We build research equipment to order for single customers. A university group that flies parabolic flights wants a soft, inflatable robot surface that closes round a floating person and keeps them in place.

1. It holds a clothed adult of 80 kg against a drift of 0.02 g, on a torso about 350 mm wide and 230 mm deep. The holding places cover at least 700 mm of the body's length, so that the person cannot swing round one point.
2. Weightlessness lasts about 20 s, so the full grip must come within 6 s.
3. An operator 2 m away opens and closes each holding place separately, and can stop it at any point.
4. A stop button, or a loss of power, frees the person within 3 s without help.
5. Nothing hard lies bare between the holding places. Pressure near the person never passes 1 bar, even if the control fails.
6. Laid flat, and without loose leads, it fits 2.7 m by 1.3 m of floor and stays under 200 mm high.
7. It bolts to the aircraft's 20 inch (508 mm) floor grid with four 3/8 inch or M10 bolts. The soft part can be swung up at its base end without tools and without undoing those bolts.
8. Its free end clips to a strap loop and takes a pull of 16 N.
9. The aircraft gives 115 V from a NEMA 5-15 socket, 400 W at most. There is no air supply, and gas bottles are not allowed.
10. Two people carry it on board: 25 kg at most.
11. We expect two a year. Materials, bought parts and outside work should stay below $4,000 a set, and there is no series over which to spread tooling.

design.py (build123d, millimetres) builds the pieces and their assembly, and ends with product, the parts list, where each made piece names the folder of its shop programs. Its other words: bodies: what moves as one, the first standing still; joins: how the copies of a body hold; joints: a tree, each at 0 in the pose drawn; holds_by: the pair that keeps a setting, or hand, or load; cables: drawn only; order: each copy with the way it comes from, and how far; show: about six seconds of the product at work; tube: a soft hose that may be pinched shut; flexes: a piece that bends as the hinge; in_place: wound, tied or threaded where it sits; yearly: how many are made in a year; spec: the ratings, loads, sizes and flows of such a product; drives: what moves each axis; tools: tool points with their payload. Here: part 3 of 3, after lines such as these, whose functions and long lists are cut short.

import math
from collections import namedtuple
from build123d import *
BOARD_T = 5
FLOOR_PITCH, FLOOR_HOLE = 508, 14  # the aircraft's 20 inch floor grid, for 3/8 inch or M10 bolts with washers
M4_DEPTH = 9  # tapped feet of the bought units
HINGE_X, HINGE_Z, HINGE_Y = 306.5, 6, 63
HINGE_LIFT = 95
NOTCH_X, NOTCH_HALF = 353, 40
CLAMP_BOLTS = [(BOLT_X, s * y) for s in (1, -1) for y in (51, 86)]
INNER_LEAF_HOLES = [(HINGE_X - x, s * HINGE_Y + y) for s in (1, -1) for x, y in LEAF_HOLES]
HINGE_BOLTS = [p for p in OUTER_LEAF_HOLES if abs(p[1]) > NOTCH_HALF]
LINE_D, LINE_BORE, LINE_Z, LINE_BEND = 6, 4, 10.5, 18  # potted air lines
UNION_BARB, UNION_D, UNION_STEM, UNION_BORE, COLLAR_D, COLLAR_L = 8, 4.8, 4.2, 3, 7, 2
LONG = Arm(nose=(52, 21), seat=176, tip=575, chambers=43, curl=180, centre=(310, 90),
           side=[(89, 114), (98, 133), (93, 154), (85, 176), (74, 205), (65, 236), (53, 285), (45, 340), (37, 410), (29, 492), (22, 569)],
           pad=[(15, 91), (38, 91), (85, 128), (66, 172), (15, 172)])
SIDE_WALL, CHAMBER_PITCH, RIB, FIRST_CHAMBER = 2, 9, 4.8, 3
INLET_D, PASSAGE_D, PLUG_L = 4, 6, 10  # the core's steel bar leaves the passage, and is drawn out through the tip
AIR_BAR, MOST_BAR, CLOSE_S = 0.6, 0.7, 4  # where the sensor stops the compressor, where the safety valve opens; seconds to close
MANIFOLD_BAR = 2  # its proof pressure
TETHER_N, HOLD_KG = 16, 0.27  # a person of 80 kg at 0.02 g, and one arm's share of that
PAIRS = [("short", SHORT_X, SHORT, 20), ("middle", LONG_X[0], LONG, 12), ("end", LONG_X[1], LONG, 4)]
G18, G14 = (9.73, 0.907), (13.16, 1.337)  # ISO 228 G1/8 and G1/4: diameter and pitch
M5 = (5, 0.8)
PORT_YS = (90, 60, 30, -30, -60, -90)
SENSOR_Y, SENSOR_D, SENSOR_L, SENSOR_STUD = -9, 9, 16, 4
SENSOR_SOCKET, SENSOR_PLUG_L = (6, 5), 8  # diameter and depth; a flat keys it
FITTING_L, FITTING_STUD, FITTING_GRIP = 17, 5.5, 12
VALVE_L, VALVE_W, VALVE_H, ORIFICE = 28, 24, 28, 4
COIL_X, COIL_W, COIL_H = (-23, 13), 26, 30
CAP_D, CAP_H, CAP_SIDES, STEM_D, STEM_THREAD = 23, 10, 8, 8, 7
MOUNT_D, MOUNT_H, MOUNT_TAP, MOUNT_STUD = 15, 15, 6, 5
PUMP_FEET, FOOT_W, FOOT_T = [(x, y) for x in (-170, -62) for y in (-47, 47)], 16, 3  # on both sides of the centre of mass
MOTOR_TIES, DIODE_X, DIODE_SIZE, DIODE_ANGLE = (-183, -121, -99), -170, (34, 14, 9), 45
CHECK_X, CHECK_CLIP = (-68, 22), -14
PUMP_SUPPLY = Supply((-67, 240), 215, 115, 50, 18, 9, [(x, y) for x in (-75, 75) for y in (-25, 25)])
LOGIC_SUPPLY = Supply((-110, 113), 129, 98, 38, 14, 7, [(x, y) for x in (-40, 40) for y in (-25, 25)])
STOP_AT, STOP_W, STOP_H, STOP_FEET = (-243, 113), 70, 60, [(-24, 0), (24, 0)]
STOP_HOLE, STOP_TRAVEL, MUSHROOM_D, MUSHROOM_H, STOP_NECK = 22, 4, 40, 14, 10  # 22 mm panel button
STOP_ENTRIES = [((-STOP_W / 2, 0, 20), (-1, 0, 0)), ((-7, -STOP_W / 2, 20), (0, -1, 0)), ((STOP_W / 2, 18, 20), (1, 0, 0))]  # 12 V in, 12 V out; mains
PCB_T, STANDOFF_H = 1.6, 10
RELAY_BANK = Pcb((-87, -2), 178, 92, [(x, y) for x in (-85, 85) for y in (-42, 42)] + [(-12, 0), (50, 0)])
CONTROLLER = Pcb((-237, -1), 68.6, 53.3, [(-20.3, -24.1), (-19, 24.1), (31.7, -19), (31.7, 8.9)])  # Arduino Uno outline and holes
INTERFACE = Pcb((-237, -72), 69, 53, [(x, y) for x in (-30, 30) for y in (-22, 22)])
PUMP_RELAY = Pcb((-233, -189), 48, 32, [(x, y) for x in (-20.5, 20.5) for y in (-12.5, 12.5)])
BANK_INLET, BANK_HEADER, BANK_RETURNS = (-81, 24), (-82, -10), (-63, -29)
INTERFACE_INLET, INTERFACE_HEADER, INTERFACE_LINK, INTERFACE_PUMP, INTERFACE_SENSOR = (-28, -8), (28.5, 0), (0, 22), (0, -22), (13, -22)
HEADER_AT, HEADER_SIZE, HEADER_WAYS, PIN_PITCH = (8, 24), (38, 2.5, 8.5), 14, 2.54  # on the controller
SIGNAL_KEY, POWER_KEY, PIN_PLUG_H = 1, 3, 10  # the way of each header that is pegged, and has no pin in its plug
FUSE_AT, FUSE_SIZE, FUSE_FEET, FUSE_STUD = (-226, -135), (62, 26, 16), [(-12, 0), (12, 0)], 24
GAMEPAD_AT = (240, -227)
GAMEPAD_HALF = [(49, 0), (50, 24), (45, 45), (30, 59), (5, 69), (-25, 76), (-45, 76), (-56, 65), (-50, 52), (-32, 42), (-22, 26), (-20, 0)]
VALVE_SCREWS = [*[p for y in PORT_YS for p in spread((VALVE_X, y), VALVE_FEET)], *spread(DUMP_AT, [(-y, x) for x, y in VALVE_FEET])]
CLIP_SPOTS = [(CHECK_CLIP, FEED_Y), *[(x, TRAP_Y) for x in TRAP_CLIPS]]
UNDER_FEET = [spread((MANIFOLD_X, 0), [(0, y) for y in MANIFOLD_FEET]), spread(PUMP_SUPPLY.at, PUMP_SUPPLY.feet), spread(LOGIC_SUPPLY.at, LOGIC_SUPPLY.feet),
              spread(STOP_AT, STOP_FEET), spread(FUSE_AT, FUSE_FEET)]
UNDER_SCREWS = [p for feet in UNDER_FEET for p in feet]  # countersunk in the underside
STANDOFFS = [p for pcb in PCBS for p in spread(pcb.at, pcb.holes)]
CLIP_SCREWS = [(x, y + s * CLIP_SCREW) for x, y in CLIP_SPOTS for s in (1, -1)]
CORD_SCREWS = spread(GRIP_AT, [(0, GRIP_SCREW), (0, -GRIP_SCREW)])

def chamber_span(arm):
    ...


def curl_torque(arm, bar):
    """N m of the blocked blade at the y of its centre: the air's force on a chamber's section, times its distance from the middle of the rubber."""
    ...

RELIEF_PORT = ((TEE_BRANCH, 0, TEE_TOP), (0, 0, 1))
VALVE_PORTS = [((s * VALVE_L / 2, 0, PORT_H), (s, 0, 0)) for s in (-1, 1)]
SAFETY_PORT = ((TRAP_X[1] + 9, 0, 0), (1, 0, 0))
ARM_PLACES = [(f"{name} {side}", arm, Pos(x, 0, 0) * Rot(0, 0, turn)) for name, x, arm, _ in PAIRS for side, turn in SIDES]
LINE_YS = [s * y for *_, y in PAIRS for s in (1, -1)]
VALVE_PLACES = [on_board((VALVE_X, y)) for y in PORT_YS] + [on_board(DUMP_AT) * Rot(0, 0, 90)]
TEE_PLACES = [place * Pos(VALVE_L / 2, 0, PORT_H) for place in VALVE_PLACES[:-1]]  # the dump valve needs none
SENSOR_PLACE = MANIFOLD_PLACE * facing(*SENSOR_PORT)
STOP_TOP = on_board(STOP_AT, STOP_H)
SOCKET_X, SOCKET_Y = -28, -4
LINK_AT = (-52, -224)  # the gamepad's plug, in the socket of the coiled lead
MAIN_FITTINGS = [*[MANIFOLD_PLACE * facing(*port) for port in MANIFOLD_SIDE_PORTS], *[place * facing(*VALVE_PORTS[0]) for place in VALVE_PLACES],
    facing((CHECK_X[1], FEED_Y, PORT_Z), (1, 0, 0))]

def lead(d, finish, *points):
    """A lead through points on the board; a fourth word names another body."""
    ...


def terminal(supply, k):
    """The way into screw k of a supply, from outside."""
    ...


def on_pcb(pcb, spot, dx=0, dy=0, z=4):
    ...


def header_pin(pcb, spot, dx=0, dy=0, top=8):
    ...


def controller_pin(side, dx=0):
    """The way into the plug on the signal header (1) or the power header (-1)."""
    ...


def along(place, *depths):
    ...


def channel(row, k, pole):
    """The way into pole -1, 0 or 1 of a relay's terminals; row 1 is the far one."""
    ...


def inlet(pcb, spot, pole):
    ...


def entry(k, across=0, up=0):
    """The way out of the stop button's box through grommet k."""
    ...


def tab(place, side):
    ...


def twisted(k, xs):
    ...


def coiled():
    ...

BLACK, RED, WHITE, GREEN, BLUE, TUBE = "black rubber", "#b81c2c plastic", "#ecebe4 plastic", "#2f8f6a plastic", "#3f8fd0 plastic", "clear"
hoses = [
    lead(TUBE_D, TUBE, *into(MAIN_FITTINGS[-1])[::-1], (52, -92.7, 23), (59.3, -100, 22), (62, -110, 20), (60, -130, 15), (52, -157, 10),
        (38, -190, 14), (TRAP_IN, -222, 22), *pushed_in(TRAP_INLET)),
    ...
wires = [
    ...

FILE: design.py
    lead(3, RED, *entry(1, -2, -1), (-258, 67, 23), (-273, 58, 14), (-252, 42, 10), (-215, 33, 12), *inlet(RELAY_BANK, BANK_INLET, 1)),
    lead(3, RED, *entry(1, 2, -1), (-253, 66, 23), (-264, 58, 17), (-245, 46, 14), (-208, 36, 8), (-198, -10, 8), (-210, -36, 10), (-250, -37, 12), (-280, -44, 16),
        (-291, -64, 20), *inlet(INTERFACE, INTERFACE_INLET, 1)),
    lead(3, BLACK, *terminal(LOGIC_SUPPLY, 2)[::-1], (-192, 80, 24), (-192, 34, 22), *inlet(RELAY_BANK, BANK_INLET, -1)),
    lead(2, BLACK, *terminal(LOGIC_SUPPLY, 3)[::-1], (-195, 60, 36), (-196, -20, 34), (-225, -38, 24), (-275, -42, 20), (-288, -66, 20), *inlet(INTERFACE, INTERFACE_INLET, -1)),
    lead(4, "#d0763a plastic", *controller_pin(1)[::-1], (-218, 38, 60), (-192, 36, 56), (-186, 5, 50), (-210, -36, 50), *header_pin(INTERFACE, INTERFACE_LINK)),
    lead(2.5, BLACK, *header_pin(INTERFACE, INTERFACE_LINK, -7)[::-1], (-243, -46, 52), (-238, -34, 57), *controller_pin(-1, -5)),
    lead(4, GREEN, *header_pin(INTERFACE, INTERFACE_HEADER)[::-1], (-198, -56, 52), (-178, -28, 52), *header_pin(RELAY_BANK, BANK_HEADER)),
    *[lead(2, colour, *header_pin(INTERFACE, INTERFACE_PUMP, 1.25 * pole)[::-1], (-255 + 2 * pole, -112, 46), (-276 + 2 * pole, -150, 32), (-274 + 2 * pole, -186 + 4 * pole, 22),
        on_pcb(PUMP_RELAY, (-23, 4 * pole))) for pole, colour in ((-1, GREEN), (1, "#8a7a50 plastic"))],
    lead(3, BLACK, *along(SENSOR_PLACE, SENSOR_L + SENSOR_PLUG_L, SENSOR_L + SENSOR_PLUG_L + 6), (14, -6, 38), (-20, -5, 41), (-140, -6, 42), (-176, -40, 46), (-196, -78, 48),
        (-216, -93, 46), *header_pin(INTERFACE, INTERFACE_SENSOR)),
    *[lead(2, BLACK, *header_pin(RELAY_BANK, BANK_RETURNS, dy=3.96 * (k - 2.5))[::-1], (-146 - k, -14 + k, 46), *twisted(k, range(-135, 106, 15)), (121, math.copysign(12, y), 44),
        (122, y - 5 - math.copysign(9, y), 47), *tab(place, -1)) for k, (y, place) in enumerate(zip(PORT_YS, VALVE_PLACES))],
    *[lead(2, WHITE, *channel(1, 7 - k, -1)[::-1], (10, 58 + 2 * k, 12), (38 - 2 * k, 82, 8), (14 - 2 * k, 135, 8), (45, 156 + 2 * k, 12), (92 + 2 * k, 135, 36),
        (100 + 2 * k, 75, 40), (112, 48 + 2 * k, 48), (121, y + 3, 50), *tab(place, 1))
      for k, (y, place) in enumerate(zip(PORT_YS[:3], VALVE_PLACES))],
    *[lead(2, WHITE, *channel(-1, 7 - k, -1)[::-1], (10, -60 - 2 * k, 28), (45, -74 - 2 * k, 38), (72, -94 - 2 * k, 40), (98, -74 - 2 * k, 42),
        (113, -58 - 2 * k, 48), (121, y + 4, 50), *tab(place, 1))
      for k, (y, place) in enumerate(zip(PORT_YS[3:], VALVE_PLACES[3:]))],
    *[lead(2, colour, *tab(VALVE_PLACES[-1], side)[::-1], (72, 150 + side, 40), (35, 118 + side, 18), (-25, 142 + side, 36), (-52 + side, 134, 47),
        (-80 + side, 75, 49), (-108, 56, 40), *channel(1, 0, side)) for side, colour in ((-1, WHITE), (1, BLACK))],
    lead(3.5, BLACK, (GAMEPAD_AT[0] + GAMEPAD_HALF[0][0], GAMEPAD_AT[1], 34), (308, -229, 26), (340, -250, 6), (340, -292, 2), (290, -316, 2), (200, -311, 2),
        (130, -311, 2), (75, -326, 2), (57, -360, 2), (75, -392, 2), (110, -398, 2), (150, -370, 2), (162, -330, 7),
         (142, -278, 14), (104, -246, 34), (62, -230, 33), (30, -226, 31), (0, -224, 15), (LINK_AT[0] + 32, LINK_AT[1], 10)),
    lead(4, WHITE, on_pcb(CONTROLLER, (SOCKET_X - 42, SOCKET_Y), z=5.5), (-318, -10, 19), (-325, -40, 8), (-321, -100, 3), (-309, -155, 8), (-272, -203, 8),
        (-225, -214, 8), (-160, -218, 12), *coiled(), (-150, -243, 10), (-115, -225, 10), (LINK_AT[0] - 32, LINK_AT[1], 10)),
]


# ---------------------------------------------------------------- product
def copies(name, count, first=1):
    return [f"{name}-{k}" for k in range(first, first + count)]


def thread(male, size, start, end):
    return {"male": male, "d": size[0], "pitch": size[1], "from": list(start), "to": list(end)}


def feet_threads(spots):
    return [thread(False, (4, 0.7), (x, y, 0), (x, y, M4_DEPTH)) for x, y in spots]


def put(names, way=(0, 0, 1), travel=80):
    return {"put": names, "from": list(way), "travel": travel}


def made(folder, material, finish, **more):
    return {"folder": folder, "material": material, "finish": finish, **more}


def unit(name, parts):
    """The parts of one bought unit: finish, grams and threads of each."""
    return {piece: {"bought": name, "finish": finish, "grams": grams, **({"threads": threads[0]} if threads else {})}
        for piece, (finish, grams, *threads) in parts.items()}


MILKY, DARK = "#e2e3da silicone rubber", "black plastic"
ARMS = copies("Short arm", 2) + copies("Long arm", 4)
PLUGS = copies("Tip plug", len(ARMS))
LINES = [line for name, *_ in PAIRS for line in copies(f"{name.capitalize()} feed line", 2)]
UNIONS = copies("Barbed union", 2 * len(ARMS))
CURLS = [f"{name} curl" for name, *_ in ARM_PLACES]

VALVES = [copies(f"Regulator valve {part}", len(VALVE_PLACES)) for part in ("body", "coil", "cap")]
MAINS = copies("Main fitting", len(MAIN_FITTINGS))
OUTLETS, INLETS = MAINS[:len(PORT_YS)], MAINS[len(PORT_YS):len(PORT_YS) + len(VALVE_PLACES)]
LINE_PORTS, RELIEFS = [copies(f"Relief {part}", len(TEE_PLACES)) for part in ("tee", "valve")]
VALVE_PLUGS, STAYS, TIES = copies("Valve plug", len(VALVE_PLACES)), copies("Cross stay", len(PAIRS)), copies("Motor tie", len(MOTOR_TIES))
UNITS = [["Manifold-1"], [f"Pump supply{part}-1" for part in ("", " circuit", " terminals", " cover", " trimmer")],
    [f"Logic supply{part}-1" for part in ("", " circuit", " terminals", " cover")],
    ["Stop button box-1", *copies("Stop button lid screw", 4), *copies("Stop button grommet", len(STOP_ENTRIES)), "Stop button mushroom-1", "Stop button key-1"],
    ["Fuse holder-1", *copies("Fuse stud", 2)]]
CONTROLLER_PARTS = ["Controller header-1", "Controller power header-1", "Controller jack-1", "Controller USB socket-1"]
COMPRESSOR = [*[f"Compressor {part}-1" for part in ("crankcase", "cylinder", "head", "piston")], *copies("Compressor reed", 2),
    *[f"Motor {part}-1" for part in ("tube", "armature", "rear plate")],
              *copies("Motor magnet", 2), *copies("Motor brush", 2), "Main bearing-1", *copies("Small bearing", 2), "Intake filter-1", "Leader hose-1", "Check valve-1"]
BOLTS = len(HINGE_BOLTS) + len(CLAMP_BOLTS)
PLATES = ["Lower clamp plate-1", "Upper clamp plate-1"]
SPINE_BODY = ["Spine-1", "Neck web-1", "Trunk web-1", "Spine tape-1", *STAYS, *LINES, *ARMS, *UNIONS, "Carabiner-1", "Carabiner gate-1", "Cable tie-1",
    *copies("Clamp leaf", 2), *PLATES, *copies("Clamp spacer", 2),
              *copies("Clamp sleeve", len(CLAMP_BOLTS)), "Clamp pad-1", *copies("Hinge bolt", len(HINGE_BOLTS)), *copies("Clamp bolt", len(CLAMP_BOLTS)),
              *copies("Clamp washer", BOLTS), *copies("Clamp lock nut", BOLTS)]
at = lambda place, *point: list((place * Pos(*point)).position)
backward = lambda place, far: at(Rot(0, 0, place.orientation.Z), far, 0, 0)
outward = lambda place: at(Rot(0, 0, place.orientation.Z), 0, 1, 0)
stud_thread = lambda size: [thread(True, size, (0, 0, 0), (0, 0, -FITTING_STUD))]
port_thread = lambda mouth, way: thread(False, G18, mouth, Vector(mouth) - Vector(way) * (FITTING_STUD + 2))
stem_thread = lambda male: thread(male, (STEM_D, 1), (0, 0, VALVE_H + COIL_H), (0, 0, VALVE_H + COIL_H + STEM_THREAD))
curl_to = lambda share, pairs: {curl: round(share * arm.curl) for curl, (name, arm, _) in zip(CURLS, ARM_PLACES) if name.split()[0] in pairs}

product = {
    "name": "Pneumatic soft surface robot",
    "yearly": 2,
    "pieces": {
        "Base board": made("base_board", "aluminium 6061-T6", "aluminium"),
        "Spine": made("spine", "silicone", MILKY),
        "Neck web": made("neck_web", "silicone", "clear"),
        "Trunk web": made("trunk_web", "silicone", "clear"),
        "Spine tape": made("spine_tape", "fabric", "white fabric"),
        "Cross stay": made("cross_stay", "PET", "clear"),
        "Short arm": made("short_arm", "silicone", MILKY),
        "Long arm": made("long_arm", "silicone", MILKY),
        "Tip plug": made("tip_plug", "silicone", MILKY),
        "Lower clamp plate": made("lower_clamp_plate", "plywood", "plywood"),
        "Upper clamp plate": made("upper_clamp_plate", "MDF", "#b39f88 MDF"),
        "Clamp spacer": made("clamp_spacer", "MDF", "MDF"),
        "Clamp sleeve": made("clamp_sleeve", "aluminium 6061-T6", "aluminium"),
        "Clamp pad": made("clamp_pad", "PETG", DARK),
        "Gamepad rest": made("gamepad_rest", "PETG", DARK),
        "Manifold": made("manifold", "aluminium 6061-T6", "#8ecfcd anodised aluminium"),
        "Pipe clip": made("pipe_clip", "PETG", "#59636a plastic"),
        "Pipe saddle": made("pipe_saddle", "PETG", "#59636a plastic"),
        "Relay bank": made("relay_bank", "FR4", "#1d3f6b plastic"),
        "Interface board": made("interface_board", "FR4", "#22281f plastic"),
        **{f"{name.capitalize()} feed line": {"bought": f"silicone tube {LINE_D} x {LINE_BORE}, {name} line", "material": "silicone", "finish": MILKY, "tube": LINE_D}
            for name, *_ in PAIRS},
        "Barbed union": {"bought": f"barbed union for tube of {LINE_BORE} mm bore", "material": "PA6", "finish": "white plastic"},
        **unit("aluminium carabiner 80 mm", {"Carabiner": ("#f07820 anodised aluminium", 22), "Carabiner gate": ("stainless steel", 5)}),
        "Cable tie": {"bought": "cable tie 4.8 x 200", "material": "PA6", "finish": "white plastic"},
        "Motor tie": {"bought": "cable tie 4.8 x 300", "material": "PA6", "finish": "white plastic"},
        **unit("steel butt hinge 114 x 93, half swaged", {"Board leaf": ("zinc steel", 170), "Clamp leaf": ("zinc steel", 135)}),
        **unit(f"solenoid valve 2/2 normally open, direct acting, tight both ways, G1/8, orifice {ORIFICE}, 0 to 1 bar, 12 V 4.8 W", {
            "Regulator valve body": ("aluminium", 50, [port_thread(*port) for port in VALVE_PORTS] + [stem_thread(True)]),
            "Regulator valve coil": (DARK, 60), "Regulator valve cap": ("#2779ca plastic", 5, [stem_thread(False)])}),
        **unit("push-in fitting G1/8 with sealing ring, for 6 mm tube", {"Main fitting": ("nickel", 10, stud_thread(G18))}),
        **unit(f"push-in swivel tee G1/8 with sealing ring, for 6 mm tube, and relief valve {MOST_BAR} bar 80 l/min", {
            "Relief tee": ("nickel", 20, [thread(True, G18, (0, 0, 0), (-FITTING_STUD, 0, 0)), port_thread(*RELIEF_PORT)]),
            "Relief valve": ("nickel", 20, stud_thread(G18))}),
        **unit("keyed plug, two 6.3 blade receptacles in a T", {"Valve plug": (DARK, 3)}),
        **unit("pressure sensor 0 to 1 bar, M5, 5 V, output 0.5 to 4.5 V, with keyed plug", {
            "Pressure sensor": ("stainless steel", 8, [thread(True, M5, (0, 0, 0), (0, 0, -SENSOR_STUD))]), "Sensor plug": (DARK, 1)}),
        **unit("push-in fitting G1/4 with sealing ring, for 6 mm tube", {"End fitting": ("brass", 17, stud_thread(G14))}),
        **unit("piston compressor 12 V 240 W, 50 l/min, with thermal cut-out, leader hose and check valve", {
            "Compressor crankcase": ("aluminium", 370), "Compressor cylinder": ("aluminium", 190), "Compressor head": ("aluminium", 360),
            "Compressor piston": ("aluminium", 45), "Compressor reed": ("stainless steel", 0.3),
            "Motor tube": ("stainless steel", 650), "Motor magnet": (DARK, 165), "Motor armature": ("copper", 1050), "Motor brush": (DARK, 5),
            "Motor rear plate": ("aluminium", 120),
            "Main bearing": ("stainless steel", 21), "Small bearing": ("stainless steel", 12), "Intake filter": (DARK, 12), "Leader hose": ("stainless steel", 110),
            "Check valve": ("brass", 85, [port_thread((0, 0, CHECK_X[1] - CHECK_X[0]), (0, 0, 1))])}),
        **unit("freewheel diode 45 V 30 A, potted, with two leads", {"Motor diode": ("#34343a plastic", 9)}),
        **unit("rubber bobbin mount 15 x 15, M5 x 5 stud and M5 female", {"Rubber mount": ("black rubber", 8,
            [thread(True, M5, (0, 0, 0), (0, 0, -MOUNT_STUD)), thread(False, M5, (0, 0, MOUNT_H), (0, 0, MOUNT_H - MOUNT_TAP))])}),
        **unit(f"condensate trap with strainer, float drain, push-in ports for 6 mm tube, and safety valve {MOST_BAR} bar 80 l/min", {
            "Condensate trap": ("#c4ced2 plastic", 110, [port_thread(*SAFETY_PORT)]), "Safety valve": ("nickel", 20, stud_thread(G18))}),
        **unit("enclosed power supply 115 V to 12 V 30 A 360 W, with fan, fuse and constant-current limit, set to 22 A at its trimmer", {
            "Pump supply": ("aluminium", 290, feet_threads(PUMP_SUPPLY.feet)), "Pump supply circuit": ("#1c2a22 plastic", 430),
            "Pump supply terminals": (DARK, 28), "Pump supply cover": ("#c8902c plastic", 2), "Pump supply trimmer": (WHITE, 1)}),
        **unit("enclosed power supply 115 V to 12 V 6 A 72 W, with fuse", {
            "Logic supply": ("aluminium", 130, feet_threads(LOGIC_SUPPLY.feet)), "Logic supply circuit": ("#1c2018 plastic", 220),
            "Logic supply terminals": (DARK, 19), "Logic supply cover": ("clear", 1)}),
        **unit("emergency stop button 22 mm in box, latching, key release, 2 NC 250 V 10 A", {
            "Stop button box": ("#ee9a3a plastic", 130, feet_threads(STOP_FEET)), "Stop button lid screw": ("zinc steel", 0.8),
            "Stop button mushroom": ("#c8302c plastic", 25), "Stop button key": ("nickel", 6), "Stop button grommet": (BLACK, 1)}),
        **unit("fuse holder with 15 A fuse", {"Fuse holder": (DARK, 30, feet_threads(FUSE_FEET)), "Fuse stud": ("brass", 5)}),
        **unit("relay module 12 V, contact 30 A", {"Pump relay": ("#2c4f8c plastic", 40)}),
        **unit("microcontroller board with USB host, Uno format, 5 V", {"Controller": ("#26406a plastic", 16), "Controller header": (DARK, 2),
            "Controller power header": (DARK, 2), "Controller jack": (DARK, 2), "Controller USB socket": ("nickel", 3)}),
        **{name: {"bought": f"pin plug {HEADER_WAYS} ways at {PIN_PITCH}, keyed at way {key + 1}", "finish": DARK, "grams": 2}
           for name, key in (("Signal plug", SIGNAL_KEY), ("Power plug", POWER_KEY))},
        **unit("USB extension lead 3 m", {"USB plug": (WHITE, 6), "USB lead socket": (WHITE, 5)}),
        # The wrist cord is loose, and not drawn
        **unit("wired USB gamepad 5 V, with wrist cord", {"Gamepad": ("#1c2028 plastic", 220), "Gamepad plug": (DARK, 6)}),
        **unit("USB adaptor 115 V to 5 V 4 A, four outlets, with fuse", {"USB adaptor": (DARK, 120)}),
        **unit("mains plug NEMA 5-15 with three-core cord", {"Mains plug": (DARK, 35)}),
        "Cord clamp": {"bought": "toothed cord clamp for 7 mm cord, two halves and two screws", "material": "PA6", "finish": DARK},
        **unit("crimp ring terminal M4", {"Earth lug": ("nickel", 1)}),
        **unit("serrated lock washer DIN 6798 M4", {"Serrated washer": ("stainless steel", 0.2)}),
        **unit("self-adhesive hook-and-loop strap 25 mm", {"Strap": ("#cfcac6 fabric", 4)}),
        **unit("self-adhesive hook-and-loop pad 36 x 36, both halves", {"Gamepad pad": ("#cfcac6 fabric", 2)}),
        **unit("hex standoff M3 x 10 + 5, male and female", {"Standoff": ("brass", 2,
            [thread(True, (3, 0.5), (0, 0, 0), (0, 0, -BOARD_T)), thread(False, (3, 0.5), (0, 0, STANDOFF_H), (0, 0, STANDOFF_H - 6))])}),
        # The compressor shakes the board: standoffs and screws without a lock nut or a serrated washer go in with thread lock, which is no piece
        "Leaf screw": {"bought": "ISO10642 M5x8", "finish": "zinc steel"},
        "Hinge bolt": {"bought": "ISO10642 M5x30", "finish": "zinc steel"},
        "Clamp bolt": {"bought": "ISO10642 M5x30", "finish": "zinc steel"},
        "Clamp washer": {"bought": "ISO7089 M5"},
        "Clamp lock nut": {"bought": "ISO7040 M5"},
        "Mounting screw": {"bought": "ISO10642 M4x10"},
        "Valve screw": {"bought": "ISO4762 M3x30"},
        "Foot screw": {"bought": "ISO7380 M5x8"},
        "Clip screw": {"bought": "ISO4762 M3x30"},
        "Cord clamp screw": {"bought": "ISO7380 M4x16"},
        "Earth screw": {"bought": "ISO7380 M4x8"},
        "Board screw": {"bought": "ISO7380 M3x6"},
        "Adaptor screw": {"bought": "ISO7380 M3x35", "finish": "zinc steel"},
    },
    "bodies": {"board": [], "spine": SPINE_BODY, **{name: [plug] for (name, *_), plug in zip(ARM_PLACES, PLUGS)},
        "stop button": ["Stop button mushroom-1", "Stop button key-1"]},
    "joins": [
        *[["Spine-1", inside, "overmould"] for inside in ["Spine tape-1", *STAYS, *LINES]],  # poured round them
        *[["Spine-1", other, "glue"] for other in ["Neck web-1", "Trunk web-1", *ARMS]],  # with fresh silicone
        *[[arm, plug, "glue"] for arm, plug in zip(ARMS, PLUGS)],
        *[[union, line, "press"] for union, line in zip(UNIONS, LINES + LINES)],
        *[[union, arm, "press"] for union, arm in zip(UNIONS, ARMS)],
        ["Cable tie-1", "Spine-1", "tie"], ["Cable tie-1", "Carabiner-1", "tie"],
        ["Clamp pad-1", "Upper clamp plate-1", "glue"],
        *[[tie, "Motor tube-1", "tie"] for tie in TIES], [TIES[0], "Motor diode-1", "tie"],
        ["Strap-1", "Base board-1", "glue"],
        ["Gamepad rest-1", "Base board-1", "glue"],
        *[["Gamepad pad-1", other, "glue"] for other in ("Gamepad rest-1", "Gamepad-1")],  # its halves pull apart
        *[["Controller-1", soldered, "solder"] for soldered in CONTROLLER_PARTS],
        # Plugs are held by the springs of their sockets
        ["USB plug-1", "Controller USB socket-1", "press"], ["Gamepad plug-1", "USB lead socket-1", "press"],
        ["Signal plug-1", "Controller header-1", "press"], ["Power plug-1", "Controller power header-1", "press"],
        *[[plug, coil, "press"] for plug, coil in zip(VALVE_PLUGS, VALVES[1])],
        *[[loose, "Base board-1", "rests"] for loose in ("Mains plug-1", "USB lead socket-1")],
    ],
    "joints": [
        {"name": "clamp hinge", "type": "hinge", "on": "board", "moves": "spine", "at": [HINGE_X, 0, HINGE_Z], "axis": [0, -1, 0], "range": [0, HINGE_LIFT],
            "holds_by": "hand"},
        *[{"name": curl, "type": "hinge", "on": "spine", "moves": name, "at": at(place, 0, *arm.centre),
            "axis": at(Rot(0, 0, place.orientation.Z), 1, 0, 0), "range": [0, arm.curl], "flexes": copy}
          for curl, copy, (name, arm, place) in zip(CURLS, ARMS, ARM_PLACES)],
        {"name": "stop", "type": "slide", "on": "board", "moves": "stop button", "at": at(STOP_TOP, 0, 0, 0), "axis": [0, 0, -1], "range": [0, STOP_TRAVEL],
            "holds_by": ["Stop button mushroom-1", "Stop button box-1"]},
    ],
    # Torque: that of the blocked chamber at the hinge, at the working pressure and at the safety valve's; it falls as the arm curls
    "drives": [{"joint": curl, "by": [copy, plug], "rated": curl_torque(arm, AIR_BAR), "peak": curl_torque(arm, MOST_BAR), "speed": arm.curl / CLOSE_S}
        for curl, copy, plug, (_, arm, _) in zip(CURLS, ARMS, PLUGS, ARM_PLACES)],
    "tools": [{"on": plug, "at": at(place, 0, arm.tip - PLUG_L / 2, LINE_Z), "payload_kg": HOLD_KG} for plug, (_, arm, place) in zip(PLUGS, ARM_PLACES)],
    # Air: compressor, check valve, trap with the safety valve, manifold with the sensor, six arm valves, each with a relief valve toward its arm, and the dump valve; all solenoid valves are open without current
    #   fill: the arm's valve open, the dump valve shut, the compressor on until the key is let go or the sensor reads the working pressure
    #   hold, at any curl: the arm's valve shut; ease or free: the arm's valve and the dump valve open; the dump valve also unloads the compressor's start
    # Rails
    #   mains, 115 V 5 A: plug, cord, the live core through the stop button's first contact, pump supply, looped on to the logic supply and the USB adaptor; each has its own fuse
    #   earth: the cord's green core to the screw on the board, and from there to both supplies
    #   12 V, limited to 22 A: pump supply, 15 A fuse, contact of the pump relay, compressor (about 12 A at this pressure) with the diode across it, back to the supply
    #   12 V 6 A: logic supply, the stop button's second contact, then the relay bank (3.1 A) and the interface board (0.3 A); each has its own return
    #   5 V 0.4 A: from the interface board to controller and gamepad (a lead to the power header), and to the pressure sensor
    # Outputs and inputs
    #   gamepad: USB lead to the controller; controller: five signals to the interface board's keyed J2; the pressure comes back in the power lead, to an analogue pin
    #   interface board: a ribbon between shrouded headers to the relay bank, both leads of the pump relay's coil from J4, the sensor's three cores on J5
    #   each arm valve (0.4 A): a keyed plug, a white lead from its relay, a black return in the twisted bundle to its own pin of J19; the dump valve has its own pair
    #   the other nine relays are spare, and their terminals stay empty
    #   the stop button, or a loss of power, stops the compressor and opens every valve, so arms and manifold empty; the controller starts again with all outputs off
    "cables": hoses + wires,
    "order": [
        put(["Base board-1"]),
        # The board stands on edge, and each of these units is screwed fast before the next
        *[step for parts, feet in zip(UNITS, UNDER_FEET)
          for step in (put(parts), put(copies("Mounting screw", len(feet), UNDER_SCREWS.index(feet[0]) + 1), (0, 0, -1), 20))],
        put(OUTLETS, (1, 0, 0), 10), put(["End fitting-1"], (0, 1, 0), 10), put(["End fitting-2"], (0, -1, 0), 10),
        put(["Pressure sensor-1", "Sensor plug-1"], (-1, 0, 0), 10),
        # Each tube is pushed into the manifold first, and its valve slides onto the other end
        *[step for k, (body, place) in enumerate(zip(VALVES[0], VALVE_PLACES)) for step in (
            {"group": f"valve {k + 1}", "steps": [put([body]), put([INLETS[k]], backward(place, -1), 10), *[put([port], (1, 0, 0), 10) for port in LINE_PORTS[k:k + 1]],
                *[put([relief]) for relief in RELIEFS[k:k + 1]]]},
            {"put": [f"@valve {k + 1}"], "path": [backward(place, FITTING_GRIP + 3), [0, 0, 80]]})],
        put(copies("Valve screw", len(VALVE_SCREWS))),
        put(VALVES[1]), put(VALVES[2]),
        *[put([plug], backward(place, -1), 15) for plug, place in zip(VALVE_PLUGS, VALVE_PLACES)],
        put(copies("Standoff", len(STANDOFFS)) + copies("Rubber mount", len(PUMP_FEET)) + copies("Pipe clip", len(CLIP_SPOTS)) + ["Cord clamp-1"]),
        *[put([copy]) for copy in ("Cord clamp-2", "Serrated washer-1", "Earth lug-1", "Earth lug-2", "Serrated washer-2")],
        put(copies("Cord clamp screw", len(CORD_SCREWS)) + ["Earth screw-1"]),
        put(["Relay bank-1", "Interface board-1", "Pump relay-1"]),
        put(["Controller-1", *CONTROLLER_PARTS]),
        put(copies("Board screw", len(STANDOFFS))),
        put(["Signal plug-1", "Power plug-1"]),
        {"group": "compressor", "steps": [put(COMPRESSOR), put(MAINS[-1:], (1, 0, 0), 10), put(["Motor diode-1"]), {"put": TIES, "in_place": "tied"}]},
        put(["@compressor"]),
        put(copies("Foot screw", len(PUMP_FEET))),
        put(["Condensate trap-1", "Safety valve-1"]),
        put(copies("Pipe saddle", len(CLIP_SPOTS))),
        put(copies("Clip screw", len(CLIP_SCREWS))),
        put(["USB adaptor-1", "Strap-1", "Gamepad rest-1"]),
        put(["Gamepad pad-1"]),
        put(copies("Adaptor screw", 2)),
        *[put([f"Board leaf-{k}", f"Clamp leaf-{k}"]) for k in (1, 2)],
        put(copies("Leaf screw", len(INNER_LEAF_HOLES))),
        {"group": "soft body", "steps": [
            put(STAYS), put(["Spine tape-1", *LINES]),
            {"put": ["Spine-1"], "in_place": "poured"},
            put(["Carabiner-1", "Carabiner gate-1"]),
            {"put": ["Cable tie-1"], "in_place": "tied"},
            put(["Neck web-1"], (0, 0, -1), 20), put(["Trunk web-1"], (0, 0, -1), 20),
            put(UNIONS[len(ARMS):], (-1, 0, 0), 20),
            *[step for k, (_, _, place) in enumerate(ARM_PLACES) for step in (put([UNIONS[k]], outward(place), 20), put([ARMS[k]], outward(place), 130),
                put([PLUGS[k]], outward(place), 20))]]},
        put(PLATES[:1]),
        put(["@soft body"]),
        put(copies("Clamp spacer", 2)),
        put(PLATES[1:]),
        put(copies("Clamp sleeve", len(CLAMP_BOLTS)), (0, 0, -1), 30),
        put(copies("Hinge bolt", len(HINGE_BOLTS)) + copies("Clamp bolt", len(CLAMP_BOLTS)), (0, 0, -1), 40),
        put(copies("Clamp washer", BOLTS)),
        put(copies("Clamp lock nut", BOLTS) + ["Clamp pad-1"]),
        put(["USB plug-1"], (-1, 0, 0), 20),
        put(["Gamepad-1", "Mains plug-1"]),
        {"group": "gamepad link", "steps": [put(["USB lead socket-1"]), put(["Gamepad plug-1"], (1, 0, 0), 15)]},
        put(["@gamepad link"]),
    ],
    "show": [
        {"move": curl_to(0.6, ["short", "middle", "end"]), "seconds": 2.4},
        {"move": curl_to(0.9, ["middle", "end"]), "seconds": 1.2},
        {"move": curl_to(0.9, ["short"]), "seconds": 1.2},
        {"move": curl_to(0.4, ["short", "middle", "end"]), "seconds": 2},
    ],
    "spec": {
        "grams": 18000,
        "size": [2400, 2 * LONG.tip, None],
        "volts": 115, "watts": 330,
        "mates": [["Base board-1", f"holes {FLOOR_PITCH}"], ["Manifold-1", "G1/8"], ["Manifold-1", "G1/4"]],
        "loads": [{"in": "Manifold-1", "bar": MANIFOLD_BAR}, {"on": "Carabiner-1", "newtons": TETHER_N, "way": [1, 0, 0]}],
        "flows": [{"of": "air", "bar": AIR_BAR, "in": [NOTCH_X - UNION_BARB, y, LINE_Z],
            "out": at(place, 0, chamber_span(arm)[1] - (CHAMBER_PITCH - RIB) / 2, LINE_Z), "bore": UNION_BORE - 0.1}
                  for y, (_, arm, place) in zip(LINE_YS, ARM_PLACES)],
    },
}
